**Product:** pneumatic hand rehabilitation glove, left hand, size L

**Who and why**
- People training at home after a stroke, often with one helper. The hand is stiff and tends to stay half closed.
- The buyer is a brand selling online. Gloves arrive by parcel ready to wear, with no air joint loose or kinked.
- A leak must be repairable at the returns bench without unpicking seams.

**What it does**
- Closes the hand round a 60 mm massage ball and opens it again, each in 4 s.
- Holds a 0.5 kg cup in a power grip, 2.5 N a fingertip.
- Powers fingers from straight to 70, 80 and 60 degrees, and the thumb to 45 and 60.
- Opens every joint to straight against 0.15 N m.
- Exercises: fist, thumb and index pinch, other three fingers.
- Stops gripping when pressure is vented.

**The hand**
- Wrist 64 mm across. Knuckles 24, 24 and 22 mm apart.
- Finger links 45, 25 and 43 mm; little finger 37, 20 and 32; thumb 37 and 48.
- It goes on without first straightening the hand.

**The pump unit (exists)**
- Three lines, plus 100 and minus 75 kPa, 8 L/min, relief at 130 kPa. Pause or power loss vents all lines.
- Socket: three push-in seals for 6 mm stems, 11 mm apart, a key slot and a ledge each side.
- It stands up to 1 m away.

**Limits**
- 220 g at most on the hand, without hoses.
- 30 mm at most over the backs of the digits.
- A snagged hose pulls with 30 N.
- Shut off at 100 kPa, a line loses 10 kPa at most in 30 s.
- Two 20-minute sessions a day for two years.
- ISO 10993 for skin contact.

**Making**
- 20,000 a year.
- We make soft supports and braces: cutting, sewing, bonding and assembly in house. Regional suppliers cover plastics, rubber, metalwork, textiles, tubing and electronics.

**Design reasoning**

**What each joint needs**

A fingertip force of 2.5 N has its longest lever on a straight digit. The pad lies 21 mm beyond a finger's end joint, so the end joint needs 2.5 × 21 = 0.05 N m, the middle joint 2.5 × 46 = 0.12 and the knuckle 2.5 × 91 = 0.23. The thumb needs 0.07 at its end joint and 0.16 at its knuckle. Opening needs 0.15 N m everywhere, with only 75 kPa of vacuum. That is the harder case at every joint but a finger's knuckle, and it sizes the actuator.

**One bellows over each joint**

A moulded rubber bending tube curls a finger well, but vacuum collapses it and it can't pull the hand open. A round bellows keeps its shape both ways. The wearer's joints serve as hinges, so the glove has no frame and no bearings.

One long bellows a finger would save fittings. Squirm pressure falls with the square of the number of folds, though. I estimate 110 to 175 kPa for one joint's bellows as a straight column; three in one run would bow at about a ninth of that. So each of the 14 joints has its own bellows, with an anchor on each link between them.

**How big the bellows is**

Ring and little finger lie 22 mm apart, which leaves about 2 mm beside a 20 mm bellows. Its folds run from 10 to 6.8 mm in radius with a 0.46 mm wall. The wall's middle lies at 8.17 mm on average, so the area is π × 8.17² = 210 mm².

The axis stands 11 mm over the cloth, so the crests clear it by 1 mm. That is 23 mm over a finger's joint. The push returns through the cloth, about 6.4 mm over the joint, which leaves a lever of 16.6 mm on a straight finger. Vacuum gives 0.075 × 210 × 16.6 = 0.26 N m; less the push of the compressed folds, I estimate 0.18 to 0.22. A 16 mm bellows with folds as deep has 120 mm² and gives 0.149 N m before that loss, so it fails.

For closing, the folds' estimated rate is 0.65 N/mm. At the knuckle in the grasp they are stretched 9.4 mm, so 21 − 6 = 15 N is left, at 18 mm: 0.27 N m. I estimate 0.22 at the middle joint, 0.16 at the end joint, and 0.26 and 0.21 at the thumb's two. All exceed the need.

The end joint sets the fold count. On a straight finger its 12 folds share 15.3 mm, or 1.27 mm each, and a fold closes to 1.2.

**Resting open when vented**

The folds' free lengths, 17 to 27.5 mm, match joints 10 to 15 degrees from straight. Vented, they draw the grasp open. The bellows are blow moulded in polyethylene plastomer with the folds open, then heat set straight and short. Springback has to be proved on samples.

**Anchors that let a bellows be changed**

Bellows glued to the cloth would make every leak a scrapped glove. Instead, each neck presses into the ear of a yoke: 11.7 mm in an 11.5 mm hole, between a bead and the last fold. Squeezed short, a bellows should come out again.

Yokes are stamped from 1.5 mm aluminium 5052. At relief pressure a bellows pushes with 0.13 × 210 = 27 N, and its compressed folds add up to 4 N on a straight joint. That bends the yoke's base at a peg hole: 31 × 10.25 = 318 N mm over 3.2 mm³ is 100 MPa, about half of yield; fatigue at the hole's edge is still to be worked out. A moulded ABS foot bridges each yoke, is pegged and glued to it, and is stitched to the cloth. The little finger's two middle yokes have ears 13 mm apart, not 19, so the other fingers' bellows fit over its shorter links.

Root and tip anchors are pushed from one side only, by about 24 N at 11 mm, or 0.26 N m. Polypropylene stays inside the cloth spread that over the hand or the nail.

**Getting a stiff hand in**

A closed glove would ask the helper to thread five bent fingers down five tubes. I leave the palm open. The hand is laid in from below, each pocket is pulled over its fingertip, and a wrist strap and a thumb web strap close with hook tape. A palm strap draws the knuckle band tight.

The panels are neoprene with jersey toward the skin, 2 mm on the hand and 1.5 mm on the digits, die cut with the least stretch along the digits. The cuff and the panels behind the knuckle band have loop outside, for the hooks. The jersey covers the stays, so no moulded plastic or metal touches the hand inside. The digits' cross seams lie under the bellows, clear of the anchors' stitches. At relief pressure a finger's seam carries 31 N over about 39 mm, or 0.8 N/mm.

**Three lines for five digits**

Pinch and fist settle the lines: one for the thumb, one for the index finger and one, through a four-way branch, for the other three.

Supply hoses are 8 x 5 mm polyurethane, stretched 20% over their barbs. Feed tubes are 8 x 5 mm silicone, stretched 50% and crimped. Hollow acetal connectors join the bellows' necks between the ears. At the root, a wire tie clamps the first neck on the inlet.

A tug on a feed tube must not reach that thin neck. The inlet's 14 mm flange sits in an EPDM bulb and can't pass the ear's 11.5 mm hole, so the yoke takes the pull. At relief pressure the three stems of the hose plug are pushed out with 3 × 28.3 × 0.13 = 11 N, which two latches must hold. A snag adds 30 N, and whether the hooks keep their grip at 41 N has to be worked out.

In the grasp, bellows, 1.2 m hoses and tubes hold about 170 ml. Filled from empty to 100 kPa, that is 340 ml of free air, or 2.6 s at 8 L/min.

**Processes at 20,000 a year**

That means 280,000 bellows and 380,000 feet, enough for blow and injection moulds and a stamping tool. Connectors, inlets and unions are cored by two pins that meet inside. Bindings, tubes, hoses, crimp rings, sleeves, webbing and thread are bought.

**Order of assembly and repair**

Panels are sewn first, with the stays laid in. Feet go on while the cloth is open; then pads close the pockets, and cuff and straps follow. Inlet, ring and bulb go onto each feed tube on the bench, and the tube is drawn back through the rear ear until the bulb snaps in. Bellows and connectors are pressed in next, then branch, hoses and plug. A line passes if it loses less than 5 kPa in 30 s.

**Check against the brief**

- Ball, and cup at 2.5 N a fingertip: met by estimate at every joint.
- Full powered range: missed. I expect 100 kPa to curl a finger through 175 to 200 of its 210 degrees. The thumb is to be tested. Softer folds would curl further but squirm sooner, and that estimate already starts at 110 kPa. Before release the buyer must accept 175 degrees, or the folds must be worked out again to curl further without squirming sooner. That rework isn't in the model yet, which still has the folds described above.
- Opening against 0.15 N m: 0.18 to 0.22 estimated on a straight joint; to be tested.
- 4 s each way: to be tested, since pump flow falls with pressure.
- Vented: met by estimate, with 0.09 to 0.13 N m toward open. A very stiff hand will stay partly closed.
- Three exercises: the lines drive each one's digits, but the fist stays short by the range missed above. Whether thumb and index finger meet in the pinch is to be tested. Middle, ring and little finger can't be driven singly.
- Mass: met, about 190 g estimated.
- Height: met with the joints free, 21 to 24 mm over the digits. The arch over a blocked joint is to be tested.
- Socket and 1 m reach: met for the stems, 6 mm at 11 mm, and with 1.2 m hoses. Key and latches must be checked against the socket's drawing.
- Hose pull, leakage, parcel, two years' duty (about 220,000 cycles), fit, putting on and ISO 10993: to be tested.
- Repair without unpicking: to be tested. No seam holds a bellows, but its beads must be squeezed back through the ears.

The main weak spot is squirm. Its estimate starts little above working pressure and below the 130 kPa relief, so a bellows arches away from a blocked joint. Even if the buyer accepts 175 degrees, the folds must be reworked until the whole estimate lies above 130 kPa. Near straight, the first anchor may lift on its cloth; its foot's length and stitches must be worked out for that push. The thumb and index lines have no loop at the cuff, so a snag there pulls on their root anchors. Both need one like the branch's; neither is in the model yet.

design.py (build123d, millimetres) builds the pieces and their assembly, and ends with product, the parts list, where each made piece names the folder of its shop programs. Its other words: bodies: what moves as one, the first standing still; joins: how the copies of a body hold; joints: a tree, each at 0 in the pose drawn; order: each copy with the way it comes from, and how far; show: about six seconds of the product at work; stands: false if it is held, hung or bolted down; mounted: what a wall, door or bench holds; slings: cloth or cord fast to two bodies; bends: pressed aside as the other moves; limbs: a latch, tab or flap that bends as part of its piece; yearly: how many are made in a year; spec: the ratings, loads, sizes and flows of such a product; drives: what moves each axis; tools: tool points with their payload. Part 1 of 2:

FILE: design.py
"""Pneumatic rehabilitation glove for a left hand, worn and closed round a massage ball."""

import math
from collections import Counter, namedtuple
from functools import cache
from itertools import accumulate

from build123d import *


# ---------------------------------------------------------------- digits
CLOTH, THIN_CLOTH = 2, 1.5  # jersey-faced neoprene on the hand and on the digits, cut with its least stretch along them
FINGER_R = 12  # over the cloth
KNUCKLES = {"index": (2, 0, 102), "middle": (6, 24, 106), "ring": (4, 48, 102), "little": (-3, 70, 93)}  # of a size L hand
SPLAY = 2  # from each finger to the next
FIRST, SECOND, THIRD = 45, 25, 43  # links; the last to the pocket's end
LITTLE_LINKS, LITTLE_R, LITTLE_DOME = (37, 20, 32), 11, 12
ROOT_RISE = 28  # slope of the back of the hand under the root anchors
FINGER_POSE = (33, 39, 52)  # flexion round the ball
FINGER_RANGE = (70, 80, 60)
BEND_R = 14  # of a sleeve's centre line at a joint
TIP_DOME = 22
KNUCKLE_TUCK, BACK_SEAM, POCKET_MOUTH = 10.5, 6, 12  # behind the knuckle; behind and beyond the middle joint
LONG_TUCK = 13  # middle and ring finger, whose knuckles stand furthest from the band
SIDE_EDGE = 2  # a finger back ends this far under the centre line
SEAM_RISE = 2  # and a pocket's side seam lies this far over it
SKIRT_TO, SKIRT_SLANT, SKIRT_DEPTH, SKIRT_R, SKIRT_CORNER_R = 10, 5, 17.5, 17, 3  # where the index finger's back reaches down to the web of the thumb

THUMB_AT, THUMB_DIP, THUMB_ROLL = (-25, -29.5, 54), 26, 93
THUMB_FIRST, THUMB_SECOND = 37, 48
THUMB_POSE, THUMB_RANGE = (28, 40), (45, 60)
THUMB_HALF_WIDTH, THUMB_TAPER = 15.5, 3.5
THUMB_START, THUMB_MOUTH = 1.5, 13

# ---------------------------------------------------------------- anchors
STRIP, STRIP_BEND_R = 1.5, 1.5  # aluminium
EAR_PITCH, EAR_D, EAR_HOLE, EAR_RISE = 19, 16, 11.5, 11  # the last: the bellows' axis over the cloth
SHORT_PITCH, SHORT_FOOT, LITTLE_ANCHOR = 13, 11.2, 13.5  # ears, foot and first anchor of the little finger
TIP_SLIM = 1.5  # a tip's ear stands that much lower; ear and neck are that much less in radius
YOKE_WIDTH, YOKE_CORNER_R = 11, 1
PEG_D, PEG_HOLE, PEG_PITCH = 2.2, 2.5, 7
FOOT_LENGTH, FOOT_WIDTH, FOOT_CORNER_R, FOOT_WALL, FOOT_PLAY = 14, 19, 2.5, 1.1, 0.2
THUMB_FOOT_R, ROOT_FOOT_R = 22, 80  # of the cloth under them
STITCH_HOLE, STITCH_PITCH, STITCH_ROW, STITCH_DEPTH = 1.2, 4, 7.9, 2.3  # for an Nm 90 needle
STITCH_SLOT = 1.7  # in the feet that go on a tip the holes are that long across the wing, so that the needle can stand square to it
ROOT_BACK, ROOT_UP = 17, 28.7  # root anchor from its knuckle
ROOT_ROLL = {"index": 6, "middle": 2, "ring": -11, "little": -16, "thumb": -1}
FIRST_ANCHOR, SECOND_ANCHOR, TIP_ANCHOR = 19, 9, 19.5  # along their links
TIP_SEAT = Pos(0, 0, -EAR_RISE - 0.4) * Rot(0, 3, 0) * Pos(0, 0, EAR_RISE)  # the stitches draw a tip's foot down onto the dome
THUMB_ANCHOR, THUMB_TIP_ANCHOR = 18.5, 25
THUMB_TIP_ROLL, THUMB_TIP_R = 11, 18  # that anchor sits aside, round the oval
THUMB_ROOT_AT, THUMB_ROOT_DIP = (-47, -45.5, 66), 36
# Stays lie inside the cloth under the anchors that a bellows pushes from one side only. They spread its 0.25 N m over 25 to 40 mm of the hand
TIP_STAY, TIP_STAY_EDGE = 1, 4.5  # wall, and its edge over the digit's centre line
LITTLE_STAY_EDGE = 3.8  # the slimmer stay reaches further round, past its stitches and short of the pocket's seam
ROOT_STAY, STAY_CORNER_R, LINING = 1.5, 8, 0.4  # the last: jersey between a stay and the skin
ROOT_STAYS = {  # middle and outline; the knuckle stay's front edge follows the row of root anchors, 4 mm or more past their stitches
    "knuckle": (Pos(-34, 34, 104) * Rot(0, -18, 0) * Rot(-5, 0, 0), [(14, 45), (-19, 37), (-19, -35), (24, -48), (29, -19), (27, 19)]),
    "thumb root": (Pos(-48, -31, 66) * Rot(0, 36, 0) * Rot(85, 0, 0) * Rot(0, -28, 0), [(18, 13), (-18, 10), (-18, -10), (18, -13)])}

# ---------------------------------------------------------------- bellows and air fittings
CREST_R, ROOT_R, CREST_WIDTH, CREST_SLOPE, ROOT_LAND = 10, 6.8, 1.2, 0.5, 0.3
FOLD_WALL, CREST_MITRE, ROOT_MITRE = 0.46, 0.25, 0.35  # a mitre: how far a corner of the inside lies along from the outside's. The flanks thin toward the crest, and a fold closes to 1.2
TIP_TAPER, TAPERED_FOLDS = 1.6, {"tip": 4, "thumb tip": 2}  # a tip bellows slims toward its closed end
FOLD_START = 0.9  # from the middle of an ear
NECK_R, NECK_LENGTH, BEAD_R, RIB_R = 5.5, 6, 6.25, 5.8
NECK_WALL = 0.5  # pressed to size between the mould and a polished pin
SEAT_R, NECK_BORE_R = EAR_HOLE / 2 + 0.1, NECK_R - NECK_WALL
SEAT = [(-STRIP / 2 - 0.05, SEAT_R), (STRIP / 2 + 0.05, SEAT_R), (STRIP / 2 + 0.1, BEAD_R), (1.6, BEAD_R)]  # distance from the ear's middle, radius
NECK = [*SEAT, (2.8, NECK_R), (4.6, NECK_R), (5, RIB_R), (5.5, RIB_R), (NECK_LENGTH, NECK_R)]  # the bead's ramp leads it through the ear
SEAT_ROOM = [(-1.2, SEAT_R - NECK_WALL), (1, SEAT_R - NECK_WALL), (1.45, BEAD_R - NECK_WALL)]
NECK_ROOM = [*SEAT_ROOM, (2.6, NECK_BORE_R), (4.7, NECK_BORE_R), (5.25, RIB_R - NECK_WALL), (5.8, NECK_BORE_R)]
ROOT_NECK_LENGTH = 14  # a chain's first neck runs on under the wire tie, to the inlet's flange
KNOB = [*((x, r - TIP_SLIM) for x, r in SEAT), (2.6, 4.2), (3.4, 3.3), (4, 2), (4.2, 0.8)]  # the closed end of a tip bellows
KNOB_ROOM = [*((x, r - TIP_SLIM) for x, r in SEAT_ROOM), (2.3, 3.85), (3, 3.1), (3.6, 1.8), (3.8, 0.7)]
BELLOWS = {  # folds, and how far the middle bows out sideways and upward
    "knuckle": (11, 0, 2.6), "middle": (10, 0, 2.4), "tip": (12, 0, 4.3), "thumb knuckle": (9, -1, 2), "thumb tip": (12, -1, 4.8)}
FREE_LENGTHS = {"knuckle": 20.5, "middle": 20, "tip": 19, "thumb knuckle": 17, "thumb tip": 27.5}  # of the folds, straight and unloaded: their span with the joint 10 to 15 degrees from straight
SHANK_R, BARB_R, NOSE_R, TIE_SEAT_R = NECK_BORE_R + 0.2, NECK_BORE_R + 0.55, NECK_BORE_R - 0.3, NECK_BORE_R + 0.05
NECK_SPIGOT = [(0, SHANK_R), (2.2, SHANK_R), (2.2, BARB_R), (5.5, NOSE_R)]
ROOT_SPIGOT = [(0, SHANK_R), (2.2, SHANK_R), (2.2, BARB_R), (4.5, TIE_SEAT_R), (7, TIE_SEAT_R), (7, BARB_R), (9, NOSE_R)]  # the wire tie lies between its two barbs
NECK_SPIGOT_BORE = 7
CONNECTOR_R, CONNECTOR_RIB_R = 5.25, 5.6  # it passes through an ear
TUBE_D, TUBE_BORE = 8, 5
HOSE_SPIGOT = [(0, 2.6), (4.5, 2.6), (4.5, 3), (9, 2.35)]  # barb for 8 x 5 polyurethane hose
TUBE_SPIGOT = [(0, 3.3), (3, 3.3), (3, 3.75), (6.5, 2.4)]  # barb for 8 x 5 silicone tube
AIR_BORE, BORE_TAPER = 3, 0.1
FLANGE = 1
BULB_D, BULB_LENGTH, BULB_LIP_D, BULB_LIP = 17, 4.5, 13.5, 2.5  # the lip is slimmer, to pass the ear
INLET_FLANGE_D, INLET_FLANGE = 14, 1.3  # too wide for the ear's hole; it lies sunk in the bulb
BULB_RECESS, BULB_BORE, BULB_MOUTH = INLET_FLANGE_D - 0.4, 10, TUBE_D + 0.4  # tight on the flange, round the crimp ring, and where the tube leaves
TIE_WIRE, TIE_BITE, TIE_AT = 0.7, 0.05, 6.2  # the last: from the neck's mouth
TIE_TURN = {"index": 12, "middle": 12, "ring": 40, "little": 24, "thumb": 0}  # round the neck, so that each eye clears the next anchor
TIE_KNEE, TIE_KNEE_R, TIE_LEG, TIE_EYE_R, TIE_FLARE = 74, 1.2, 4, 1.5, 15
RING_WIDTH, RING_WALL, RING_BITE = 2.5, 0.6, 0.25  # crimp ring behind a barb
UNION_D = 10
SLEEVE_WALL, SLEEVE_FRONT, SLEEVE_BACK, SHORT_SLEEVE = 0.6, 16, 8.5, 13
INDEX_UNION = Pos(-106.5, -5, 105) * Rot(0, -3, 4)
THUMB_UNION = Pos(-100.5, -24, 92) * Rot(0, 0, -12) * Rot(0, 18, 0)
BRANCH = Pos(-103.5, 28, 105) * Rot(0, 0, 18) * Rot(0, -7, 0) * Rot(-9, 0, 0)
BRANCH_PITCH, BRANCH_D, BRANCH_NOSE = 16, 7.5, 4.5  # the pitch leaves 4.8 between open crimp rings for the die
LITTLE_LEAD, LITTLE_SWING = 7, (1.3, 1)  # the little finger's tube bends from the end of the branch's barb and swings wide at its inlet, so that vacuum doesn't kink it
GALLERY_R, GALLERY_TAPER = 1.9, 0.25
CAP_DEPTH, CAP_WALL = 3, 1.2
WELD_BITE, WELD_DEPTH, WELD_LEAD, WELD_PLAY = 0.2, 1.4, 0.8, 0.05  # shear joint: interference a side and its length, and the counterbore that centres the cap and takes the flash
LOOP_AT, LOOP_ROLL, LOOP_WIDTH, LOOP_DEPTH, WEBBING = 9.5, -5, 10, 7.2, 0.8  # holds the branch to the cuff
HOSE_PLUG = Pos(-186, -3, 105) * Rot(0, 3, 0) * Rot(-25, 0, 0)  # the hoses are 1.2 m long and drawn short
PORT_PITCH, PORT_GRIP, PORT_D, PORT_LENGTH, PORT_WEB = 11, 16, 6, 10, 2  # plain stems for the 6 mm push-in seals of the pump unit's socket
LATCH_AT, LATCH, LATCH_HEIGHT, LATCH_ROOT, LATCH_GAP, LATCH_HOOK, HOOK_RAMP = 18, 2.1, 6, 2.4, 1.4, 1.3, 3

# ---------------------------------------------------------------- hand part
WRIST = Pos(-141, 17, 52) * Rot(0, -19, 0)  # middle of the cuff's rear edge
CUFF_R, CUFF_LENGTH = 34, 60
CUFF_FROM, CUFF_TO = 66, 414  # it opens under the wrist
HAND_LEAN = 15  # of the seams across the hand
HAND = Pos(0, 0, 70) * Rot(0, HAND_LEAN, 0)
BACK_REAR, BAND_REAR, BAND_FRONT = -104, -30, -12.5
PALM_OPENING, FAR_EDGE, PANEL_SEAM = -43, -5, 12  # the palm is open: the black panels end at these heights of HAND, and meet at that y
BAND_ROLL, BAND_EDGE = 17.5, -25.5  # the band ends on a plane from under the thumb to under the little finger
# Rings of the glove's outside: x at the height of HAND, lean, and (y, z) from the thumb over the back and the palm. Far side and palm
HAND_ROWS = [
    (-71, -5, [(-19, 70), (-18, 79), (-14, 89), (-8, 97), (0, 101), (8, 103), (23, 103), (39, 100), (50, 94), (55, 87), (57, 78), (52, 60), (38, 47), (24, 41), (11, 39), (-1, 40), (-11, 46), (-17, 58)]),
    (-55, 4, [(-29, 64), (-27, 75), (-23, 84), (-17, 95), (-8, 102), (3, 104), (24, 104), (45, 100), (61, 94), (69, 88), (72, 79), (63, 63), (42, 55), (24, 46), (10, 38), (-5, 33), (-20, 35), (-27, 49)]),
    (-40, 15, [(-37, 60), (-33, 71), (-26, 81), (-19, 95), (-11, 103), (1, 105), (24, 107), (48, 102), (67, 96), (77, 91), (81, 80), (71, 65), (41, 66), (18, 57), (4, 44), (-10, 31), (-25, 32), (-35, 45)]),
    (-26, 15, [(-43, 54), (-37, 67), (-27, 79), (-18, 97), (-11, 110), (1, 113), (24, 116), (48, 112), (68, 106), (79, 99), (83, 86), (73, 66), (41, 75), (12, 70), (-2, 56), (-14, 37), (-29, 32), (-40, 41)]),
    (-15, 15, [(-44, 51), (-38, 66), (-26, 77), (-15, 98), (-10, 112), (1, 116), (24, 120), (48, 115), (68, 106), (79, 101), (82, 87), (73, 66), (41, 78), (8, 76), (-8, 60), (-17, 39), (-30, 31), (-41, 39)]),
    (-7, 15, [(-44, 48), (-38, 63), (-24, 75), (-14, 98), (-10, 112), (1, 116), (24, 120), (48, 115), (68, 106), (79, 101), (82, 87), (73, 66), (41, 80), (7, 78), (-11, 60), (-18, 38), (-30, 29), (-41, 36)])]
HAND_NET, PALM_SEAM = (48, 120), 78
WRIST_RINGS = (-6, 12, 30, 46, 58)  # where the hand part is as round as the cuff

HOOK = 1  # hook tape
STRAP_FROM, STRAP_TO = 25, 230  # round the wrist, from the far side underneath toward the thumb and up
STRAP_REAR, STRAP_WIDTH, STRAP_SKEW, STRAP_END_SKEW, STRAP_CORNER_R = 13, 44, 8, -10, 10
PATCH_AT, PATCH_ANGLE, PATCH_SKEW, WRIST_PATCH = 38, 204, -12, (32, 19)  # the wrist strap's hook patch: along the cuff and round it
WEB = Pos(-20, -25.8, 85.7) * Rot(0, 0, -5) * Rot(62.5, 0, 0) * Rot(0, 0, -19)  # inner face of the web strap, at the knuckle band
WEB_WIDTH, WEB_LEG, WEB_END_R = 33, 31, 15.5
WEB_KNEE, WEB_KNEE_R = 16, 20
WEB_NECK, WEB_NECK_WIDTH = Pos(16, -1, 0) * Rot(0, 0, 10), 28
WEB_ROLL, WEB_ROLL_R, WEB_TAIL, WEB_TAIL_WIDTH = 143, 6, 26, 12
WEB_PATCH_AT, WEB_PATCH = -17, (26, 17)
PALM_STRAP_TO, PALM_STRAP_WIDTH = (-18, 77, 67.5), 16  # where it turns up round the edge of the hand
PALM_ROLL, PALM_ROLL_R, PALM_LAP, PALM_LAP_REAR = 83, 3, 14, 4  # and how it laps the knuckle band
PATCH_CORNER_R = 2
TAPE_WIDTH, TAPE, TAPE_INSIDE, TAPE_LIP, TAPE_STITCH = 8, 1.6, 0.5, 2, 6.5  # edge binding; the last: its stitch line from the cloth's edge
FRONT_TAPE, FRONT_TAPES_FROM = 100, (66, 314)  # round the cuff's front edge, on both sides of its opening
EDGE_TAPE_WIDTH, EDGE_TAPE = 4, 0.3  # flat binding between the fingers
PALM_TAPE = slice(24, 43, 2)  # rings of HAND_NET under the ball of the thumb
FAR_TAPE = slice(19, 42, 2)  # and along the little finger's side
TOP_STITCHES = {"wrist": [(22, 24), (24, 12), (25, 5), (25, 118), (26, 111)], "thumb": [(31, 115), (34, 115), (37, 115), (39, 115)], "cuff": [(22, 114), (23, 115), (24, 116)]}  # on HAND_NET
THREAD, ZIGZAG, ZIGZAG_STEP = 0.5, 2, 1.5
SEAM_LAP = 3.5  # a pocket's seam runs on past its mouth, into the binding

# ---------------------------------------------------------------- what it works on
SKIN_PLAY, FINGER_PAD, JOINT_SINK, DENT = 0.1, 8, 2.7, 7  # the last: how far round a stay the flesh gives
PALM_FRONT = BAND_FRONT - 14
FOREARM_R, FOREARM_DROP = 35.5, 7
FOREARM = (WRIST.position.Z - (FOREARM_R + FOREARM_DROP) * WRIST.z_axis.direction.Z) / WRIST.x_axis.direction.Z  # down to the table
BALL_AT, BALL_R, SPIKE, SPIKE_D, SPIKE_TIP_R, SPIKES = (31.3, 18.4, 52), 24.5, 5.5, 5.6, 1.2, 110


# ================================================================ frames
Digit = namedtuple("Digit", "name links lengths pose range anchors bellows pitches r dome stay_edge", defaults=((EAR_PITCH,) * 4, FINGER_R, TIP_DOME, TIP_STAY_EDGE))


def ahead(frame, x, y=0, z=0):
    return (frame * Pos(x, y, z)).position


def way(frame):
    return frame.x_axis.direction


def ear(digit, k, side):
    return digit.anchors[k] * Pos(side * digit.pitches[k] / 2, 0, 0)


def far_ear(digit, k):
    """The ear in which that bellows of a digit ends."""
    return ear(digit, k + 1, -1) * Pos(0, 0, -TIP_SLIM if "tip" in digit.bellows[k] else 0)


def tip_ear(digit):
    return far_ear(digit, len(digit.bellows) - 1)


def on_link(link, along):
    return link * Pos(along, 0, FINGER_R + EAR_RISE)


def finger(name, lengths=(FIRST, SECOND, THIRD)):
    root = Pos(KNUCKLES[name]) * Rot(0, 0, SPLAY * list(KNUCKLES).index(name)) * Rot(0, -ROOT_RISE, 0)
    one = root * Rot(0, FINGER_POSE[0], 0)
    two = one * Pos(lengths[0], 0, 0) * Rot(0, FINGER_POSE[1], 0)
    three = two * Pos(lengths[1], 0, 0) * Rot(0, FINGER_POSE[2], 0)
    anchors = [root * Pos(-ROOT_BACK, 0, ROOT_UP), on_link(one, FIRST_ANCHOR), on_link(two, SECOND_ANCHOR), on_link(three, TIP_ANCHOR) * TIP_SEAT]
    return Digit(name, [one, two, three], lengths, FINGER_POSE, FINGER_RANGE, anchors, ["knuckle", "middle", "tip"])


def little_finger():
    """Its two middle yokes are short, so that the bellows of the other fingers lie over its own joints."""
    steps = [a.inverse() * b for a, b in zip(INDEX.anchors, INDEX.anchors[1:])]
    digit, less = finger("little", LITTLE_LINKS), Pos((SHORT_PITCH - EAR_PITCH) / 2, 0, 0)
    first = digit.links[0] * Pos(LITTLE_ANCHOR, 0, LITTLE_R + EAR_RISE)
    second = first * less * steps[1] * less
    anchors = [first * (steps[0] * less).inverse(), first, second, second * less * steps[2]]
    return digit._replace(anchors=anchors, pitches=(EAR_PITCH, SHORT_PITCH, SHORT_PITCH, EAR_PITCH), r=LITTLE_R, dome=LITTLE_DOME, stay_edge=LITTLE_STAY_EDGE)


def thumb():
    one = Pos(THUMB_AT) * Rot(0, THUMB_DIP, 0) * Rot(THUMB_ROLL, 0, 0)
    two = one * Pos(THUMB_FIRST, 0, 0) * Rot(0, THUMB_POSE[1], 0)
    root = Pos(THUMB_ROOT_AT) * Rot(0, THUMB_ROOT_DIP, 0) * Rot(90, 0, 0) * Rot(0, -THUMB_POSE[0], 0)
    aside = Pos(0, 0, FINGER_R - THUMB_TIP_R) * Rot(THUMB_TIP_ROLL, 0, 0) * Pos(0, 0, THUMB_TIP_R - FINGER_R)
    anchors = [root, on_link(one, THUMB_ANCHOR), on_link(two * aside, THUMB_TIP_ANCHOR) * TIP_SEAT]
    return Digit("thumb", [one, two], (THUMB_FIRST, THUMB_SECOND), THUMB_POSE, THUMB_RANGE, anchors, ["thumb knuckle", "thumb tip"])


INDEX, MIDDLE, RING = finger("index"), finger("middle"), finger("ring")
LITTLE, THUMB = little_finger(), thumb()
FINGERS = [INDEX, MIDDLE, RING, LITTLE]
DIGITS = [*FINGERS, THUMB]


def seats(digit):
    """The anchors as they sit: the root rolls about its bellows' axis to lie on the arch of the hand."""
    return [digit.anchors[0] * Rot(ROOT_ROLL[digit.name], 0, 0), *digit.anchors[1:]]


def anchor_kind(digit, k):
    """Which yoke and which foot make that anchor."""
    short = digit.pitches[k] == SHORT_PITCH
    return ("Tip yoke" if k == len(digit.links) else "Short yoke" if short else "Yoke",
            "Thumb foot" if digit is THUMB else "Root foot" if k == 0 else "Short foot" if short else "Finger foot")


ANCHORS = [(seat, *anchor_kind(digit, k)) for digit in DIGITS for k, seat in enumerate(seats(digit))]
FOOT_R = {"Root foot": ROOT_FOOT_R, "Finger foot": FINGER_R, "Short foot": FINGER_R, "Thumb foot": THUMB_FOOT_R}


def seats_of(name):
    return [seat for seat, *kind in ANCHORS if name in kind]


def along(digit, s):
    """The frame at s along a digit's centre line, in its first link; the line is rounded at the joints."""
    frame = Location()
    cut = 0
    for length, angle in zip(digit.lengths, digit.pose[1:]):
        run = length - cut - (cut := BEND_R * math.tan(math.radians(angle / 2)))
        if s <= run:
            break
        turn = min(math.degrees((s - run) / BEND_R), angle)
        frame *= Pos(run, 0, -BEND_R) * Rot(0, turn, 0) * Pos(0, 0, BEND_R)
        s = max(s - run - math.radians(angle) * BEND_R, 0)
    return frame * Pos(s, 0, 0)


def reach(digit):
    """Length of that centre line."""
    return sum(digit.lengths) - sum(BEND_R * (2 * math.tan(a / 2) - a) for a in map(math.radians, digit.pose[1:]))


def own_links(digit):
    """Its links, in the frame of the first."""
    return [digit.links[0].inverse() * link for link in digit.links]


def across(frame):
    return Plane(frame.position, x_dir=frame.y_axis.direction, z_dir=way(frame))


def slab(frame, x0, x1, z0=-300, y0=-300, y1=300):
    """What lies between two cross seams."""
    return frame * Solid.make_box(x1 - x0, y1 - y0, 600, Plane((x0, y0, z0)))


def turned(profile):
    """A solid of revolution about x from (x, radius)."""
    with BuildPart() as part:
        with BuildSketch():
            with BuildLine():
                Polyline(profile, close=True)
            make_face()
        revolve(axis=Axis.X)
    return part.part


def filled(outside):
    return turned([(outside[0][0], 0), *outside, (outside[-1][0], 0)])


def lofted(outlines, ruled=False):
    sections = [Face(outline) for outline in outlines]
    with BuildPart() as part:
        loft(sections, ruled=ruled)
    return part.part


def spigot(shape, start, side):
    """A barbed spigot's outline, in the order of rising x."""
    return [(start + side * x, r) for x, r in shape][::side]


# ================================================================ bellows
# They are drawn as the grasp bends and stretches them. Each is blown with its folds this far open, and then heat set straight to its free length, so the vented glove rests open.
def bellows_ends(kind):
    """Its two ears, in a frame at the rear one with x toward the front one and y along the axis of the bend."""
    digit = next(d for d in DIGITS if kind in d.bellows)
    k = digit.bellows.index(kind)
    start, end = ear(digit, k, 1), far_ear(digit, k)
    y = way(start).cross(way(end)).normalized()
    z = (end.position - start.position).cross(y)
    own = Location(Plane(start.position, x_dir=y.cross(z), z_dir=z)).inverse()
    return own * start, own * end


def bellows_place(digit, k):
    return ear(digit, k, 1) * bellows_ends(digit.bellows[k])[0].inverse()


def ring(centre, normal, r):
    return Wire.make_circle(r, Plane(centre, x_dir=Vector(0, 1, 0).cross(normal), z_dir=normal))


def rear_neck(kind):
    return ROOT_NECK_LENGTH if "knuckle" in kind else NECK_LENGTH


def bellows_rings(kind, stub=0):
    """The sections of a bellows' outside and of the room in it, from the rear neck on; stub is left on each neck beyond its mouth."""
    start, end = bellows_ends(kind)
    folds, bow_y, bow_z = BELLOWS[kind]
    a, b = ahead(start, FOLD_START), ahead(end, -FOLD_START)

    def fold(n, shift, r):
        t = n / folds
        normal = (way(start) * (1 - t) + way(end) * t).normalized()
        return ring(a + (b - a) * t + Vector(0, bow_y, bow_z) * (4 * t * (1 - t)) + normal * shift, normal, r)

    def with_ends(rings, neck, knob, past):
        rear, front = ([*neck, (length + past, neck[-1][1])] if length + past > neck[-1][0] else neck for length in (rear_neck(kind), NECK_LENGTH))
        return [*(ring(ahead(start, -x), way(start), r) for x, r in rear[::-1]), *rings, *(ring(ahead(end, x), way(end), r) for x, r in (knob if "tip" in kind else front))]

    def slim(n):
        return TIP_TAPER * max(1 - (folds - n) / TAPERED_FOLDS[kind], 0) if "tip" in kind else 0

    def skin(sink, root, crest):
        rings = []
        for n in range(folds):
            top, before, after = CREST_R - sink - slim(n + 1), ROOT_R - sink - slim(n) / 2, ROOT_R - sink - slim(n + 1) / 2
            rings += [fold(n, root, before), *(fold(n + 0.5, x, top - CREST_SLOPE * abs(x)) for x in (-crest, 0, crest)), fold(n + 1, -root, after)]
        return rings

    return with_ends(skin(0, ROOT_LAND / 2, CREST_WIDTH / 2), NECK, KNOB, stub), with_ends(skin(FOLD_WALL, ROOT_LAND / 2 + ROOT_MITRE, CREST_WIDTH / 2 - CREST_MITRE), NECK_ROOM, KNOB_ROOM, stub + 1)


def bellows(kind):
    outside, room = (lofted(rings, ruled=True) for rings in bellows_rings(kind))
    with BuildPart() as part:
        add(outside)
        add(room, mode=Mode.SUBTRACT)
    return part.part


def make_knuckle_bellows():
    return bellows("knuckle")


def make_middle_bellows():
    return bellows("middle")


def make_tip_bellows():
    return bellows("tip")


def make_thumb_knuckle_bellows():
    return bellows("thumb knuckle")


def make_thumb_tip_bellows():
    return bellows("thumb tip")


# ================================================================ anchors, each about the middle of its bellows' axis
PEGS = {EAR_PITCH: [(-PEG_PITCH / 2, 0), (PEG_PITCH / 2, 0)], SHORT_PITCH: [(0, 0)]}
YOKE_FLAT = {pitch: (pitch - STRIP) / 2 - STRIP_BEND_R for pitch in PEGS}  # half the flat between the bends
EAR_ROOT = EAR_RISE - STRIP - STRIP_BEND_R  # from an ear's middle down to its bend


def yoke(sides, slim=0, pitch=EAR_PITCH):
    with BuildPart() as part:
        with BuildSketch(Plane.XY.offset(-EAR_RISE)) as base:
            Rectangle(2 * YOKE_FLAT[pitch], YOKE_WIDTH)
            if len(sides) == 1:
                fillet(base.vertices().group_by(Axis.X)[-1], YOKE_CORNER_R)
            with Locations(*PEGS[pitch]):
                Circle(PEG_HOLE / 2, mode=Mode.SUBTRACT)
        extrude(amount=STRIP)
        for side in sides:
            with BuildSketch(Plane.XZ):
                with Locations((side * YOKE_FLAT[pitch], -EAR_ROOT)):
                    Circle(STRIP_BEND_R + STRIP)
                    Circle(STRIP_BEND_R, mode=Mode.SUBTRACT)
                    Rectangle(5, 5, align=(Align.MIN if side > 0 else Align.MAX, Align.MAX), mode=Mode.INTERSECT)
            extrude(amount=YOKE_WIDTH / 2, both=True)
            with BuildSketch(Plane.YZ.offset(side * pitch / 2)) as eye:
                with Locations((0, -slim)):
                    Circle(EAR_D / 2 - slim)
                    Rectangle(YOKE_WIDTH, EAR_ROOT - slim, align=(Align.CENTER, Align.MAX))
                    fillet(eye.vertices().group_by(Axis.Y)[1], YOKE_CORNER_R)
                    Circle(EAR_HOLE / 2 - slim, mode=Mode.SUBTRACT)
            extrude(amount=STRIP / 2, both=True)
    return part.part


def make_yoke():
    return yoke((-1, 1))


def make_short_yoke():
    return yoke((-1, 1), pitch=SHORT_PITCH)


def make_tip_yoke():
    return yoke((-1,), TIP_SLIM)


def foot(radius, pitch=EAR_PITCH, length=FOOT_LENGTH, corner=FOOT_CORNER_R, slotted=False):
    """A bridge over the yoke's base, with two pegs in it, or one if it is short, and two wings that are sewn to cloth of that radius."""
    channel = YOKE_WIDTH / 2 + FOOT_PLAY
    with BuildPart() as part:
        with BuildSketch(Plane.YZ):
            with Locations((0, -EAR_RISE - radius)):
                Circle(radius + FOOT_WALL)
            with Locations((0, STRIP + FOOT_WALL - EAR_RISE)):
                RectangleRounded(2 * (channel + FOOT_WALL), 10, FOOT_WALL, align=(Align.CENTER, Align.MAX))
            with Locations((0, STRIP - EAR_RISE)):
                Rectangle(2 * channel, 10, align=(Align.CENTER, Align.MAX), mode=Mode.SUBTRACT)
            with Locations((0, -EAR_RISE - radius)):
                Circle(radius, mode=Mode.SUBTRACT)
                Rectangle(4 * radius, 2 * radius, align=(Align.CENTER, Align.MAX), mode=Mode.SUBTRACT)
        extrude(amount=FOOT_LENGTH, both=True)
        with BuildSketch():
            RectangleRounded(length, FOOT_WIDTH, corner)
            with GridLocations(STITCH_PITCH, 2 * STITCH_ROW, 3, 2):
                if slotted:
                    SlotOverall(STITCH_SLOT, STITCH_HOLE, rotation=90, mode=Mode.SUBTRACT)
                else:
                    Circle(STITCH_HOLE / 2, mode=Mode.SUBTRACT)
            if pitch == SHORT_PITCH:
                with GridLocations(2 * (YOKE_FLAT[pitch] - FOOT_PLAY) + FOOT_LENGTH, 0, 2, 1):
                    Rectangle(FOOT_LENGTH, 2 * channel, mode=Mode.SUBTRACT)
        extrude(amount=-2 * EAR_RISE, mode=Mode.INTERSECT)
        with BuildSketch(Plane.XY.offset(STRIP - EAR_RISE)):
            with Locations(*PEGS[pitch]):
                Circle(PEG_D / 2)
        extrude(amount=-STRIP)
    return part.part


def make_finger_foot():
    return foot(FINGER_R, slotted=True)


def make_short_foot():
    return foot(FINGER_R, SHORT_PITCH, SHORT_FOOT, YOKE_CORNER_R)


def make_thumb_foot():
    return foot(THUMB_FOOT_R, slotted=True)


def make_root_foot():
    return foot(ROOT_FOOT_R)


def make_foot_stitch():
    with BuildPart() as part:
        Box(2 * STITCH_PITCH + THREAD, THREAD, THREAD, align=(Align.CENTER, Align.CENTER, Align.MIN))
        with GridLocations(STITCH_PITCH, 0, 3, 1):
            Box(THREAD, THREAD, FOOT_WALL + STITCH_DEPTH, align=(Align.CENTER, Align.CENTER, Align.MAX))
    return part.part


def stitch_places(radius, on_tip):
    """On a tip the jig rolls each wing square to the needle, which then goes through the narrow stay well inside its edge."""
    if on_tip:
        lean = math.degrees(math.asin(STITCH_ROW / (radius + FOOT_WALL / 2)))
        return [Pos(0, 0, -EAR_RISE - radius) * Rot(-side * lean, 0, 0) * Pos(0, 0, radius + FOOT_WALL) for side in (-1, 1)]
    rise = math.sqrt((radius + FOOT_WALL) ** 2 - (STITCH_ROW - THREAD / 2) ** 2) - radius - EAR_RISE
    return [Pos(0, side * STITCH_ROW, rise) for side in (-1, 1)]


# ================================================================ air fittings
def connector_outline(pitch):
    """Its shoulders lie between the mouths of two necks, which the ears hold, so it can't back out of either."""
    half = pitch / 2 - NECK_LENGTH
    body = [(FLANGE / 2, CONNECTOR_RIB_R), *([(FLANGE, CONNECTOR_R), (half - FLANGE / 2, CONNECTOR_R), (half, NECK_R)] if half > FLANGE else []), *spigot(NECK_SPIGOT, half, 1)]
    return [*spigot(body, 0, -1), *body]


def waisted(outside, d):
    """The bore of two core pins that meet in the middle."""
    return [(outside[0][0], d / 2 + BORE_TAPER), (0, d / 2), (outside[-1][0], d / 2 + BORE_TAPER)]


def swollen(r):
    """Outside radius of a tube that is stretched over that radius."""
    return math.sqrt(r ** 2 + (TUBE_D ** 2 - TUBE_BORE ** 2) / 4)


CONNECTOR, SHORT_CONNECTOR = connector_outline(EAR_PITCH), connector_outline(SHORT_PITCH)
CONNECTOR_BORE, SHORT_CONNECTOR_BORE = waisted(CONNECTOR, NECK_SPIGOT_BORE), waisted(SHORT_CONNECTOR, NECK_SPIGOT_BORE)
ROOT_MOUTH = EAR_PITCH / 2 - ROOT_NECK_LENGTH  # in a root anchor
TUBE_START = ROOT_MOUTH - INLET_FLANGE
INLET = [*spigot(TUBE_SPIGOT, TUBE_START, -1), (TUBE_START, INLET_FLANGE_D / 2), (ROOT_MOUTH, INLET_FLANGE_D / 2), *spigot(ROOT_SPIGOT, ROOT_MOUTH, 1)]
INLET_BORE = [(INLET[0][0], AIR_BORE / 2 + BORE_TAPER), (TUBE_START, AIR_BORE / 2), (TUBE_START + 2, NECK_SPIGOT_BORE / 2), (INLET[-1][0], NECK_SPIGOT_BORE / 2 + BORE_TAPER)]
BULB_SEAT, BULB_FRONT, BULB_REAR = TUBE_START + EAR_PITCH / 2, STRIP / 2 + BULB_LENGTH, -STRIP / 2 - BULB_LIP  # from the middle of the rear ear
BULB_ROOM = [(BULB_REAR, BULB_MOUTH / 2), (STRIP / 2, BULB_BORE / 2), (BULB_SEAT, BULB_BORE / 2), (BULB_SEAT, BULB_RECESS / 2), (BULB_FRONT, BULB_RECESS / 2)]
UNION = [*spigot(HOSE_SPIGOT, -FLANGE / 2, -1), (-FLANGE / 2, UNION_D / 2), (FLANGE / 2, UNION_D / 2), *spigot(TUBE_SPIGOT, FLANGE / 2, 1)]
UNION_BORE = waisted(UNION, AIR_BORE)
ON_SHANK = swollen(TUBE_SPIGOT[0][1])
PORT = [(-PORT_GRIP - PORT_LENGTH, PORT_D / 2 - 0.5), (-PORT_GRIP - PORT_LENGTH + 1, PORT_D / 2), (-PORT_GRIP, PORT_D / 2), (-PORT_GRIP, TUBE_D / 2), (0, TUBE_D / 2), *spigot(HOSE_SPIGOT, 0, 1)]
PORT_BORE = [(PORT[0][0], AIR_BORE / 2 - BORE_TAPER), (PORT[-1][0], AIR_BORE / 2 + BORE_TAPER)]
PORTS = [Pos(0, k * PORT_PITCH, 0) for k in (-1, 0, 1)]
OUTLETS = [Pos(0, k * BRANCH_PITCH, 0) for k in (-1, 0, 1)]
BRANCH_ARM, BRANCH_STEM = ([(0, BRANCH_D / 2 - 0.1), (BRANCH_NOSE, BRANCH_D / 2 - 0.1), *spigot(barb, BRANCH_NOSE, 1)] for barb in (TUBE_SPIGOT, HOSE_SPIGOT))
BRANCH_ARM_BORE, BRANCH_STEM_BORE = ([(0, AIR_BORE / 2 - BORE_TAPER), (arm[-1][0], AIR_BORE / 2 + BORE_TAPER)] for arm in (BRANCH_ARM, BRANCH_STEM))
GALLERY_AT, GALLERY_END = Rot(0, 0, 90), BRANCH_PITCH + BRANCH_D / 2 + 1  # it is cored from beyond the last outlet
GALLERY = [(-BRANCH_PITCH - BRANCH_D / 2 - 0.5, BRANCH_D / 2), (GALLERY_END, BRANCH_D / 2)]
WELD_R = GALLERY_R + GALLERY_TAPER
CAP_R = WELD_R + WELD_BITE
GALLERY_BORE = [(-BRANCH_PITCH - 2.5, GALLERY_R), (GALLERY_END - CAP_DEPTH, WELD_R), (GALLERY_END - WELD_LEAD, WELD_R), (GALLERY_END - WELD_LEAD + WELD_BITE, CAP_R + WELD_PLAY), (GALLERY_END, CAP_R + WELD_PLAY)]


def make_connector():
    return turned(CONNECTOR + CONNECTOR_BORE[::-1])


def make_short_connector():
    return turned(SHORT_CONNECTOR + SHORT_CONNECTOR_BORE[::-1])


def make_inlet():
    """A pull on the hose goes from the crimp ring into its flange, and through the bulb into the yoke's rear ear; the bellows' neck carries none of it."""
    return turned(INLET + INLET_BORE[::-1])


def make_union():
    return turned(UNION + UNION_BORE[::-1])


def make_inlet_bulb():
    """A grommet in the rear ear of a root anchor: it seats the inlet's flange, covers the crimp ring and keeps the feed tube off the ear's edge."""
    with BuildPart() as part:
        with BuildSketch() as section:
            with BuildLine():
                Polyline((BULB_FRONT, 0), (BULB_FRONT, BULB_D / 2), (STRIP / 2, BULB_D / 2), (STRIP / 2, EAR_HOLE / 2), (-STRIP / 2, EAR_HOLE / 2), (-STRIP / 2, BULB_LIP_D / 2), (BULB_REAR, BULB_LIP_D / 2), (BULB_REAR, 0), close=True)
            make_face()
            fillet(section.vertices().group_by(Axis.Y)[-1].sort_by(Axis.X)[-1], 2.8)
            fillet(section.vertices().group_by(Axis.Y)[-1].sort_by(Axis.X)[0], 1.2)
            fillet(section.vertices().group_by(Axis.X)[0].sort_by(Axis.Y)[-1], 1.8)
            Polygon((BULB_FRONT, 0), *BULB_ROOM[::-1], (BULB_REAR, 0), align=None, mode=Mode.SUBTRACT)
        revolve(axis=Axis.X)
    return part.part


def branch_shape(gallery, arm, stem):
    gallery, arm, stem = GALLERY_AT * filled(gallery), filled(arm), Rot(0, 0, 180) * filled(stem)
    with BuildPart() as part:
        add([gallery, stem])
        with Locations(*OUTLETS):
            add(arm)
    return part.part


def make_branch():
    """Shares the third hose among middle, ring and little finger."""
    outside, bores = branch_shape(GALLERY, BRANCH_ARM, BRANCH_STEM), branch_shape(GALLERY_BORE, BRANCH_ARM_BORE, BRANCH_STEM_BORE)
    with BuildPart() as part:
        add(outside)
        add(bores, mode=Mode.SUBTRACT)
    return part.part


CAP = [(-CAP_DEPTH, WELD_R - 2 * WELD_PLAY), (-WELD_LEAD - WELD_DEPTH, WELD_R - WELD_PLAY), (-WELD_LEAD - WELD_DEPTH, CAP_R), (0, CAP_R), (0, BRANCH_D / 2), (CAP_WALL, BRANCH_D / 2)]
CAP_BORE = [(-CAP_DEPTH, CAP_R - CAP_WALL + BORE_TAPER), (0, CAP_R - CAP_WALL)]


def make_end_cap():
    """Welded into the gallery by ultrasound. It is drawn as moulded: what it shares with the gallery's wall melts, until its flange seats."""
    return turned([*CAP, (CAP_WALL, 0), (0, 0), *CAP_BORE[::-1]])


def hose_plug_outside():
    """Three ports on a web, a key between two of them, and a latch on each side that the web stops when it is pinched."""
    port, tip, back, root = filled(PORT), PORT[0][0], LATCH_AT + LATCH, PORT_PITCH + TUBE_BORE / 2
    catch = tip + HOOK_RAMP + 0.5
    with BuildPart() as part:
        with BuildSketch() as latches:
            with BuildLine():
                Polyline((0, root), (0, back + LATCH_HOOK), (-LATCH_ROOT, back + LATCH_HOOK), (-2 * LATCH_ROOT, back), (catch, back), (catch, back + LATCH_HOOK), (tip + HOOK_RAMP, back + LATCH_HOOK), (tip, back - 0.3),
                         (tip, LATCH_AT), (-LATCH_ROOT, LATCH_AT), (-LATCH_ROOT, root), close=True)
            make_face()
            fillet([latches.vertices().sort_by_distance(corner)[0] for corner in ((0, back + LATCH_HOOK, 0), (-LATCH_ROOT, LATCH_AT, 0))], LATCH_GAP / 2)
            mirror(about=Plane.XZ)
        extrude(amount=LATCH_HEIGHT / 2, both=True)
        with BuildSketch():
            with Locations((-PORT_GRIP / 2, 0)):
                RectangleRounded(PORT_GRIP - 1, 2 * (LATCH_AT - LATCH_GAP), 0.5)
            with Locations((-PORT_GRIP - 2, PORT_PITCH / 2)):
                RectangleRounded(PORT_LENGTH + 2, PORT_WEB, 0.6)
        extrude(amount=PORT_WEB / 2, both=True)
        with Locations(*PORTS):
            add(port)
    return part.part


def make_hose_plug():
    outside, bore = hose_plug_outside(), filled(PORT_BORE)
    with BuildPart() as part:
        add(outside)
        with Locations(*PORTS):
            add(bore, mode=Mode.SUBTRACT)
    return part.part


TIE_R = NECK_R - TIE_BITE + TIE_WIRE / 2
TIE_START = ((TIE_R + TIE_KNEE_R) * math.sin(math.radians(TIE_KNEE)) + TIE_LEG, (TIE_R + TIE_KNEE_R) * math.cos(math.radians(TIE_KNEE)) - TIE_KNEE_R)
# Straights, and bends as (angle, radius, turn of the wire about itself before the bend). The twist of its legs is left out
TIE_PATH = [TIE_LEG, (TIE_KNEE, TIE_KNEE_R, 0), (90 + TIE_KNEE, TIE_R, 180), (90 + TIE_KNEE, TIE_R, 0), (TIE_KNEE, TIE_KNEE_R, 180), TIE_LEG, (TIE_FLARE, TIE_EYE_R, 90), TIE_LEG, (190, TIE_EYE_R, 180), TIE_LEG]


def make_wire_tie():
    with BuildPart() as part:
        with BuildLine() as path:
            at = Pos(*TIE_START) * Rot(0, 180, 0)
            for step in TIE_PATH:
                if isinstance(step, tuple):
                    angle, r, turn = step
                    arc = [at * Rot(turn, 0, 0) * Pos(0, r, 0) * Rot(0, 0, angle * share) * Pos(0, -r, 0) for share in (0, 0.5, 1)]
                    ThreePointArc(*(frame.position for frame in arc))
                    at = arc[-1]
                else:
                    Line(at.position, ahead(at, step))
                    at *= Pos(step, 0, 0)
        with BuildSketch(Plane(TIE_START, z_dir=(-1, 0, 0))):
            Circle(TIE_WIRE / 2)
        sweep(path=path.line)
    return part.part


def tube(start, end, leads, bore, swing=None):
    """8 x 5 tube that leaves one spigot backward and runs onto the next; its ends are straight for those leads, and stretched to that bore."""
    mouths = [turned(inside + [(x, swollen(r)) for x, r in inside[::-1]]) for inside in ([*bore, (lead, TUBE_BORE / 2)] for lead in leads)]
    with BuildPart() as part:
        with BuildLine() as path:
            Spline(ahead(start, -leads[0]), ahead(end, leads[1]), tangents=(-way(start), -way(end)), tangent_scalars=swing)
        with BuildSketch(across(start * Pos(-leads[0], 0, 0))):
            Circle(TUBE_D / 2)
            Circle(TUBE_BORE / 2, mode=Mode.SUBTRACT)
        sweep(path=path.line)
        add([start * Rot(0, 0, 180) * mouths[0], end * mouths[1]])
    return part.part


FEED_STARTS = [digit.anchors[0] * Pos(TUBE_START, 0, 0) for digit in DIGITS]
FEED_ENDS = [INDEX_UNION * Pos(FLANGE / 2, 0, 0), *(BRANCH * o * Pos(BRANCH_NOSE, 0, 0) for o in OUTLETS), THUMB_UNION * Pos(FLANGE / 2, 0, 0)]
HOSE_STARTS = [THUMB_UNION * Pos(-FLANGE / 2, 0, 0), INDEX_UNION * Pos(-FLANGE / 2, 0, 0), BRANCH * Pos(-BRANCH_NOSE, 0, 0)]


def make_feed_tube(k):
    lead, swing = (LITTLE_LEAD, LITTLE_SWING) if DIGITS[k] is LITTLE else (SLEEVE_FRONT - 1, None)
    return tube(FEED_STARTS[k], FEED_ENDS[k], (BULB_SEAT - BULB_REAR, lead), [TUBE_SPIGOT[0], (RING_WIDTH, TUBE_SPIGOT[1][1]), TUBE_SPIGOT[2], (TUBE_SPIGOT[3][0], TUBE_BORE / 2)], swing)


def make_hose(k):
    return tube(HOSE_STARTS[k], HOSE_PLUG * PORTS[k], (SHORT_SLEEVE, SHORT_SLEEVE), [(0, TUBE_BORE / 2)])


def make_crimp_ring():
    return turned([(x, ON_SHANK - RING_BITE + r) for x, r in ((0, 0), (RING_WIDTH, 0), (RING_WIDTH, RING_WALL), (0, RING_WALL))])


def make_sleeve():
    """Shrunk over hose, union, crimp ring and tube; it steps up at the union's flange."""
    inside = [(-SLEEVE_BACK, TUBE_D / 2), (-2, TUBE_D / 2), (-FLANGE / 2, UNION_D / 2), (FLANGE / 2 + RING_WIDTH, UNION_D / 2), (6, TUBE_D / 2 + 0.5), (SLEEVE_FRONT - 5, TUBE_D / 2 + 0.4), (SLEEVE_FRONT, TUBE_D / 2)]
    return turned(inside + [(x, r + SLEEVE_WALL) for x, r in inside[::-1]])


def make_short_sleeve():
    return turned([(x, TUBE_D / 2 + r) for x, r in ((0, 0), (-SHORT_SLEEVE, 0), (-SHORT_SLEEVE, SLEEVE_WALL), (0, SLEEVE_WALL))])


def make_branch_loop():
    """Webbing round the black sleeve, tacked to the cuff; the branch bears on its edge when the hose is pulled."""
    r = TUBE_D / 2 + SLEEVE_WALL
    outside, inside = arch(r + WEBBING, LOOP_DEPTH), arch(r, LOOP_DEPTH - WEBBING)
    with BuildPart() as part:
        with BuildSketch(Plane.YZ):
            add(outside)
            add(inside, mode=Mode.SUBTRACT)
        extrude(amount=LOOP_WIDTH / 2, both=True)
    return part.part


# ================================================================ cloth. Every panel is die cut flat, and drawn as sewing and the hand stretch it
def finger_last(digit, sink):
    """A round sleeve along a finger, so far under its outside, closed by a dome."""
    start, r, end = -2 * KNUCKLE_TUCK, digit.r - sink, along(digit, reach(digit) - digit.dome)
    with BuildPart() as part:
        with BuildLine() as path:
            FilletPolyline((start, 0, 0), *(link.position for link in own_links(digit)[1:]), end.position, radius=BEND_R)
        with BuildSketch(Plane.YZ.offset(start)):
            Circle(r)
        sweep(path=path.line)
        with BuildSketch(Plane(end)):
            Ellipse(digit.dome - sink, r)
            Rectangle(2 * digit.dome, 2 * r, align=Align.MIN, mode=Mode.INTERSECT)
        revolve(axis=end.x_axis)
    return part.part


def half_width(digit, s):
    """Of a sleeve, before its dome is rounded off."""
    return THUMB_HALF_WIDTH - THUMB_TAPER * (max(s, 0) / reach(THUMB)) ** 5 if digit is THUMB else digit.r


@cache
def thumb_last(sink):
    """The thumb's oval sleeve, so far under its outside."""
    first, start, dome = -16, reach(THUMB) - TIP_DOME, TIP_DOME - sink
    rows = [(first + (start - first) * k / 13, 1) for k in range(13)]
    rows += [(start + dome * math.sin(a), math.cos(a)) for a in map(math.radians, (0, 13, 26, 39, 52, 64, 75, 84))]
    return lofted([Wire([Edge.make_ellipse((half_width(THUMB, s) - sink) * f, (FINGER_R - sink) * f, across(along(THUMB, s)))]) for s, f in rows])


def digit_last(digit, sink=THIN_CLOTH):
    return thumb_last(sink) if digit is THUMB else finger_last(digit, sink)


def arch(r, depth):
    with BuildSketch() as section:
        Circle(r)
        Rectangle(2 * r, depth, align=(Align.CENTER, Align.MAX))
    return section.sketch


def side_line(digit):
    """Where a digit's back ends, seen from the side: first its free edge, then the seam of its pocket."""
    links = own_links(digit)
    rises = [SEAM_RISE] * 2 if digit is THUMB else [-SIDE_EDGE, -SIDE_EDGE, SEAM_RISE]
    bends = [ahead(link, -rise * math.tan(math.radians(angle / 2)), 0, rise) for link, angle, rise in zip(links, digit.pose, rises)][1:]
    with BuildLine() as line:
        FilletPolyline((-FIRST, 0, rises[0]), *bends, ahead(links[-1], 2 * digit.lengths[-1], 0, SEAM_RISE), radius=[BEND_R + rise for rise in rises[1:]])
    return line.wire()


def below(line):
    """All that lies on the palm side of such a line."""
    start, end = sorted((line @ 0, line @ 1), key=lambda p: p.X)
    floor = end.Z - 3 * SKIRT_DEPTH
    outline = Face(Wire([*line.edges(), *Wire.make_polygon([end, (end.X, 0, floor), (start.X, 0, floor), start], close=False).edges()]))
    with BuildPart() as part:
        extrude(outline, amount=2 * FINGER_R, both=True)
    return part.part


def skirt_line():
    """The edge of the index finger's back toward the thumb."""
    with BuildLine() as line:
        FilletPolyline((-FIRST, 0, -SKIRT_DEPTH), (SKIRT_TO, 0, -SKIRT_DEPTH), (SKIRT_TO + SKIRT_SLANT, 0, -SIDE_EDGE), (FIRST, 0, -SIDE_EDGE), radius=[SKIRT_CORNER_R, SKIRT_R])
    return line.wire()


def panel(outside, last, room, *waste):
    with BuildPart() as part:
        add(outside)
        add(room, mode=Mode.INTERSECT)
        for shape in (last, *waste):
            add(shape, mode=Mode.SUBTRACT)
    return part.part.solids().sort_by(SortBy.VOLUME)[-1]


def knuckle_last(r):
    section = Plane.YZ * arch(r, 2 * SKIRT_DEPTH)
    with BuildPart() as part:
        extrude(section, amount=FIRST - 1, both=True)
    return part.part


def back_seam(digit):
    """Cross seams, glued and blind stitched, lie here and where the pocket starts: under a bellows, 8 mm or more from any anchor's stitches. They bear 1 N/mm at most"""
    return digit.lengths[0] - BACK_SEAM

def tuck(digit):
    """How far behind its knuckle a finger's back starts. It laps the knuckle band by a full seam allowance, since the bellows' push returns through that seam."""
    return LONG_TUCK if digit is MIDDLE or digit is RING else KNUCKLE_TUCK


def knuckle_back(digit, depth, *waste):
    """A flat panel, rolled half round the finger."""
    return panel(knuckle_last(digit.r), knuckle_last(digit.r - THIN_CLOTH), slab(Location(), -tuck(digit), back_seam(digit), -depth), *waste)


def make_knuckle_back():
    """Only its side toward the thumb has the skirt."""
    return knuckle_back(INDEX, 2 * SKIRT_DEPTH, below(skirt_line()), slab(Rot(180, 0, 0), -FIRST, FIRST, SIDE_EDGE, -2 * FINGER_R, 0))


def make_plain_knuckle_back():
    return knuckle_back(MIDDLE, SIDE_EDGE)


def make_little_knuckle_back():
    return knuckle_back(LITTLE, SIDE_EDGE)


def tip_room(digit, z0):
    """All beyond the bend of the last joint, from that height over the centre line."""
    return slab(own_links(digit)[-1], BEND_R * math.tan(math.radians(digit.pose[-1] / 2)) + THREAD, 100, z0)


def beyond(digit, s, high, low):
    """The room, square to a digit's last link, whose rear and lower faces cross the sleeve at s, so high over the centre line."""
    last = own_links(digit)[-1]
    rear, lower = (ahead(last.inverse() * along(digit, s), 0, 0, z) for z in (high, low))
    return slab(last, rear.X, 100, lower.Z)


def back(digit):
    room = beyond(digit, THUMB_START, digit.r, SEAM_RISE) if digit is THUMB else slab(Location(), back_seam(digit), 200)
    return panel(digit_last(digit, 0), digit_last(digit), room, below(side_line(digit)), tip_room(digit, 0))


def make_finger_back():
    return back(INDEX)


def make_little_finger_back():
    return back(LITTLE)


def make_thumb_back():
    return back(THUMB)


def pocket(digit):
    """The back of a fingertip's pocket. It lies open until the anchors are sewn on; then its pad closes it."""
    return panel(digit_last(digit, 0), digit_last(digit), tip_room(digit, SEAM_RISE))


def make_pocket():
    return pocket(INDEX)


def make_little_pocket():
    return pocket(LITTLE)


def make_thumb_pocket():
    return pocket(THUMB)


def mouth(digit):
    return THUMB_MOUTH if digit is THUMB else digit.lengths[0] + POCKET_MOUTH * digit.lengths[1] / SECOND


def pad(digit):
    return panel(digit_last(digit, 0), digit_last(digit), beyond(digit, mouth(digit), 0, -digit.r) & below(side_line(digit)))


def make_pad():
    return pad(INDEX)


def make_little_pad():
    return pad(LITTLE)


def make_thumb_pad():
    return pad(THUMB)


def tip_stay(digit):
    """A shell over the nail."""
    return panel(digit_last(digit), digit_last(digit, THIN_CLOTH + TIP_STAY), tip_room(digit, digit.stay_edge))


def make_tip_stay():
    return tip_stay(INDEX)


def make_little_tip_stay():
    return tip_stay(LITTLE)


def make_thumb_tip_stay():
    return tip_stay(THUMB)


@cache
def hand_grid():
    """Points and outward normals of the hand part's outside, ring by ring from the wrist."""
    rings = [[Vector(x + (z - HAND.position.Z) * math.tan(math.radians(lean)), y, z) for y, z in row] for x, lean, row in HAND_ROWS]
    run = [0, *accumulate((b - a).length for a, b in zip(rings[1], rings[1][1:] + rings[1][:1]))]
    turns = [2 * math.pi * s / run[-1] - 0.15 for s in run[:-1]]
    r = CUFF_R - CLOTH
    rings = [[ahead(WRIST, s, -r * math.cos(a), r * math.sin(a)) for a in turns] for s in WRIST_RINGS] + rings
    steps = [0, *accumulate(sum(q.X - p.X for p, q in zip(a, b)) / len(a) for a, b in zip(rings, rings[1:]))]
    lines = [Edge.make_spline(list(points), parameters=steps) for points in zip(*rings)]
    rows, around = HAND_NET
    rings = [Edge.make_spline([line.position_at(k / rows) for line in lines], periodic=True, parameters=run) for k in range(rows + 1)]
    grid = [[ring.position_at(k / around) for k in range(around)] for ring in rings]
    return [[(p, (grid[min(i + 1, rows)][k] - grid[max(i - 1, 0)][k]).cross(row[(k + 1) % around] - row[k - 1]).normalized()) for k, p in enumerate(row)] for i, row in enumerate(grid)]


@cache
def hand_last(sink):
    """The hand part as a solid, so far under its outside."""
    rings = [[p - n * sink for p, n in row] for row in hand_grid()]
    for k, end in ((0, WRIST * Pos(WRIST_RINGS[0], 0, 0)), (-1, Pos(HAND_ROWS[-1][0], 0, 0) * HAND)):
        rings[k] = [p - way(end) * (p - end.position).dot(way(end)) for p in rings[k]]
    skin = Face.make_surface_from_array_of_points([row[PALM_SEAM:] + row[:PALM_SEAM + 1] for row in rings], tol=0.1)
    return Solid(Shell([skin, *(Face(Wire([edge])) for edge in skin.edges() if (edge @ 0 - edge @ 1).length < 0.1)]))


BAND = HAND * Rot(BAND_ROLL, 0, 0)


def hand_panel(room):
    return panel(hand_last(0), hand_last(CLOTH), room)


def make_back_panel():
    return hand_panel(slab(HAND, BACK_REAR, BAND_REAR, FAR_EDGE, y0=PANEL_SEAM))


def make_thumb_panel():
    return hand_panel(slab(HAND, BACK_REAR, BAND_REAR, PALM_OPENING, y1=PANEL_SEAM))


def make_knuckle_band():
    return hand_panel(slab(BAND, BAND_REAR, BAND_FRONT, BAND_EDGE))


def stay_room(name, play=0):
    frame, corners = ROOT_STAYS[name]
    with BuildPart() as part:
        with BuildSketch(Plane(frame)) as outline:
            Polygon(*corners, align=None)
            fillet(outline.vertices(), STAY_CORNER_R)
            if play:
                offset(amount=play)
        extrude(amount=2 * STAY_CORNER_R, both=True)
    return part.part


def root_stay(name):
    return panel(hand_last(CLOTH), hand_last(CLOTH + ROOT_STAY), stay_room(name))


def make_knuckle_stay():
    return root_stay("knuckle")


def make_thumb_root_stay():
    return root_stay("thumb root")


def roll(r, thick, start, end, x0, x1):
    """Sheet rolled about the wrist; angles run from the far side underneath toward the thumb."""
    with BuildPart() as part:
        with BuildSketch(Plane.XY.rotated((-start, 0, 0))):
            with Locations((x0, r)):
                Rectangle(x1 - x0, thick, align=Align.MIN)
        revolve(axis=Axis((0, 0, 0), (-1, 0, 0)), revolution_arc=end - start)
    return part.part


def make_cuff():
    return roll(CUFF_R - CLOTH, CLOTH, CUFF_FROM, CUFF_TO, 0, CUFF_LENGTH)


STRAP = WRIST * Rot(-PATCH_ANGLE, 0, 0) * Pos(0, HOOK / 2, 0) * Rot(PATCH_ANGLE, 0, 0)  # its hook patch lifts it off centre
STRAP_R = CUFF_R + HOOK / 2


def radial(angle):
    """A plane through the wrist's axis that looks out at that angle."""
    return Plane((0, 0, 0), x_dir=(1, 0, 0), z_dir=(0, math.cos(math.radians(angle)), -math.sin(math.radians(angle))))


def make_wrist_strap():
    band, edges = roll(STRAP_R, CLOTH, STRAP_FROM, STRAP_TO + 20, 0, CUFF_LENGTH + 10), slab(Pos(STRAP_REAR, 0, 0) * Rot(0, STRAP_SKEW, 0), 0, STRAP_WIDTH)
    end = radial(STRAP_TO) * Pos(PATCH_AT, 0, STRAP_R) * Rot(0, 0, STRAP_END_SKEW)
    with BuildPart() as tongue:
        with Locations(end):
            Box(200, 2 * STRAP_CORNER_R, 24, align=(Align.CENTER, Align.MAX, Align.CENTER))
        add(edges, mode=Mode.INTERSECT)
        fillet(tongue.faces().sort_by(end.y_axis)[-1].edges().sort_by(SortBy.LENGTH)[:2], STRAP_CORNER_R)
    with BuildPart() as waste:
        with Locations(end * Pos(0, -2 * STRAP_CORNER_R + 1, 0)):
            Box(200, 60, 23, align=(Align.CENTER, Align.MIN, Align.CENTER))
        add(tongue.part, mode=Mode.SUBTRACT)
    with BuildPart() as part:
        add(band)
        add(edges, mode=Mode.INTERSECT)
        add(waste.part, mode=Mode.SUBTRACT)
    return part.part


def on_wrist(outline, r, thick):
    """An outline laid round the wrist, at the hook patch."""
    skin = roll(r, thick, STRAP_FROM, STRAP_TO + 20, 0, CUFF_LENGTH)
    with BuildPart() as part:
        extrude(radial(PATCH_ANGLE) * Pos(PATCH_AT, 0, 0) * Rot(0, 0, PATCH_SKEW) * outline, amount=2 * CUFF_R)
        add(skin, mode=Mode.INTERSECT)
    return part.part


def patch(length, width):
    with BuildSketch() as outline:
        RectangleRounded(length, width, PATCH_CORNER_R)
    return outline.sketch


def make_wrist_hooks():
    back = on_wrist(patch(*WRIST_PATCH), CUFF_R, HOOK).faces().sort_by_distance(radial(PATCH_ANGLE).from_local_coords((PATCH_AT, 0, 2 * CUFF_R)))[0]
    with BuildPart() as part:
        thicken(back, amount=-HOOK)
    return part.part


def box_stitch(length, width):
    with BuildSketch() as stitch:
        RectangleRounded(length, width, PATCH_CORNER_R)
        RectangleRounded(length - 3 * THREAD, width - 3 * THREAD, PATCH_CORNER_R - 1.5 * THREAD, mode=Mode.SUBTRACT)
    return stitch.sketch


def make_wrist_box_stitch():
    return on_wrist(box_stitch(*WRIST_PATCH), STRAP_R + CLOTH, THREAD / 2)
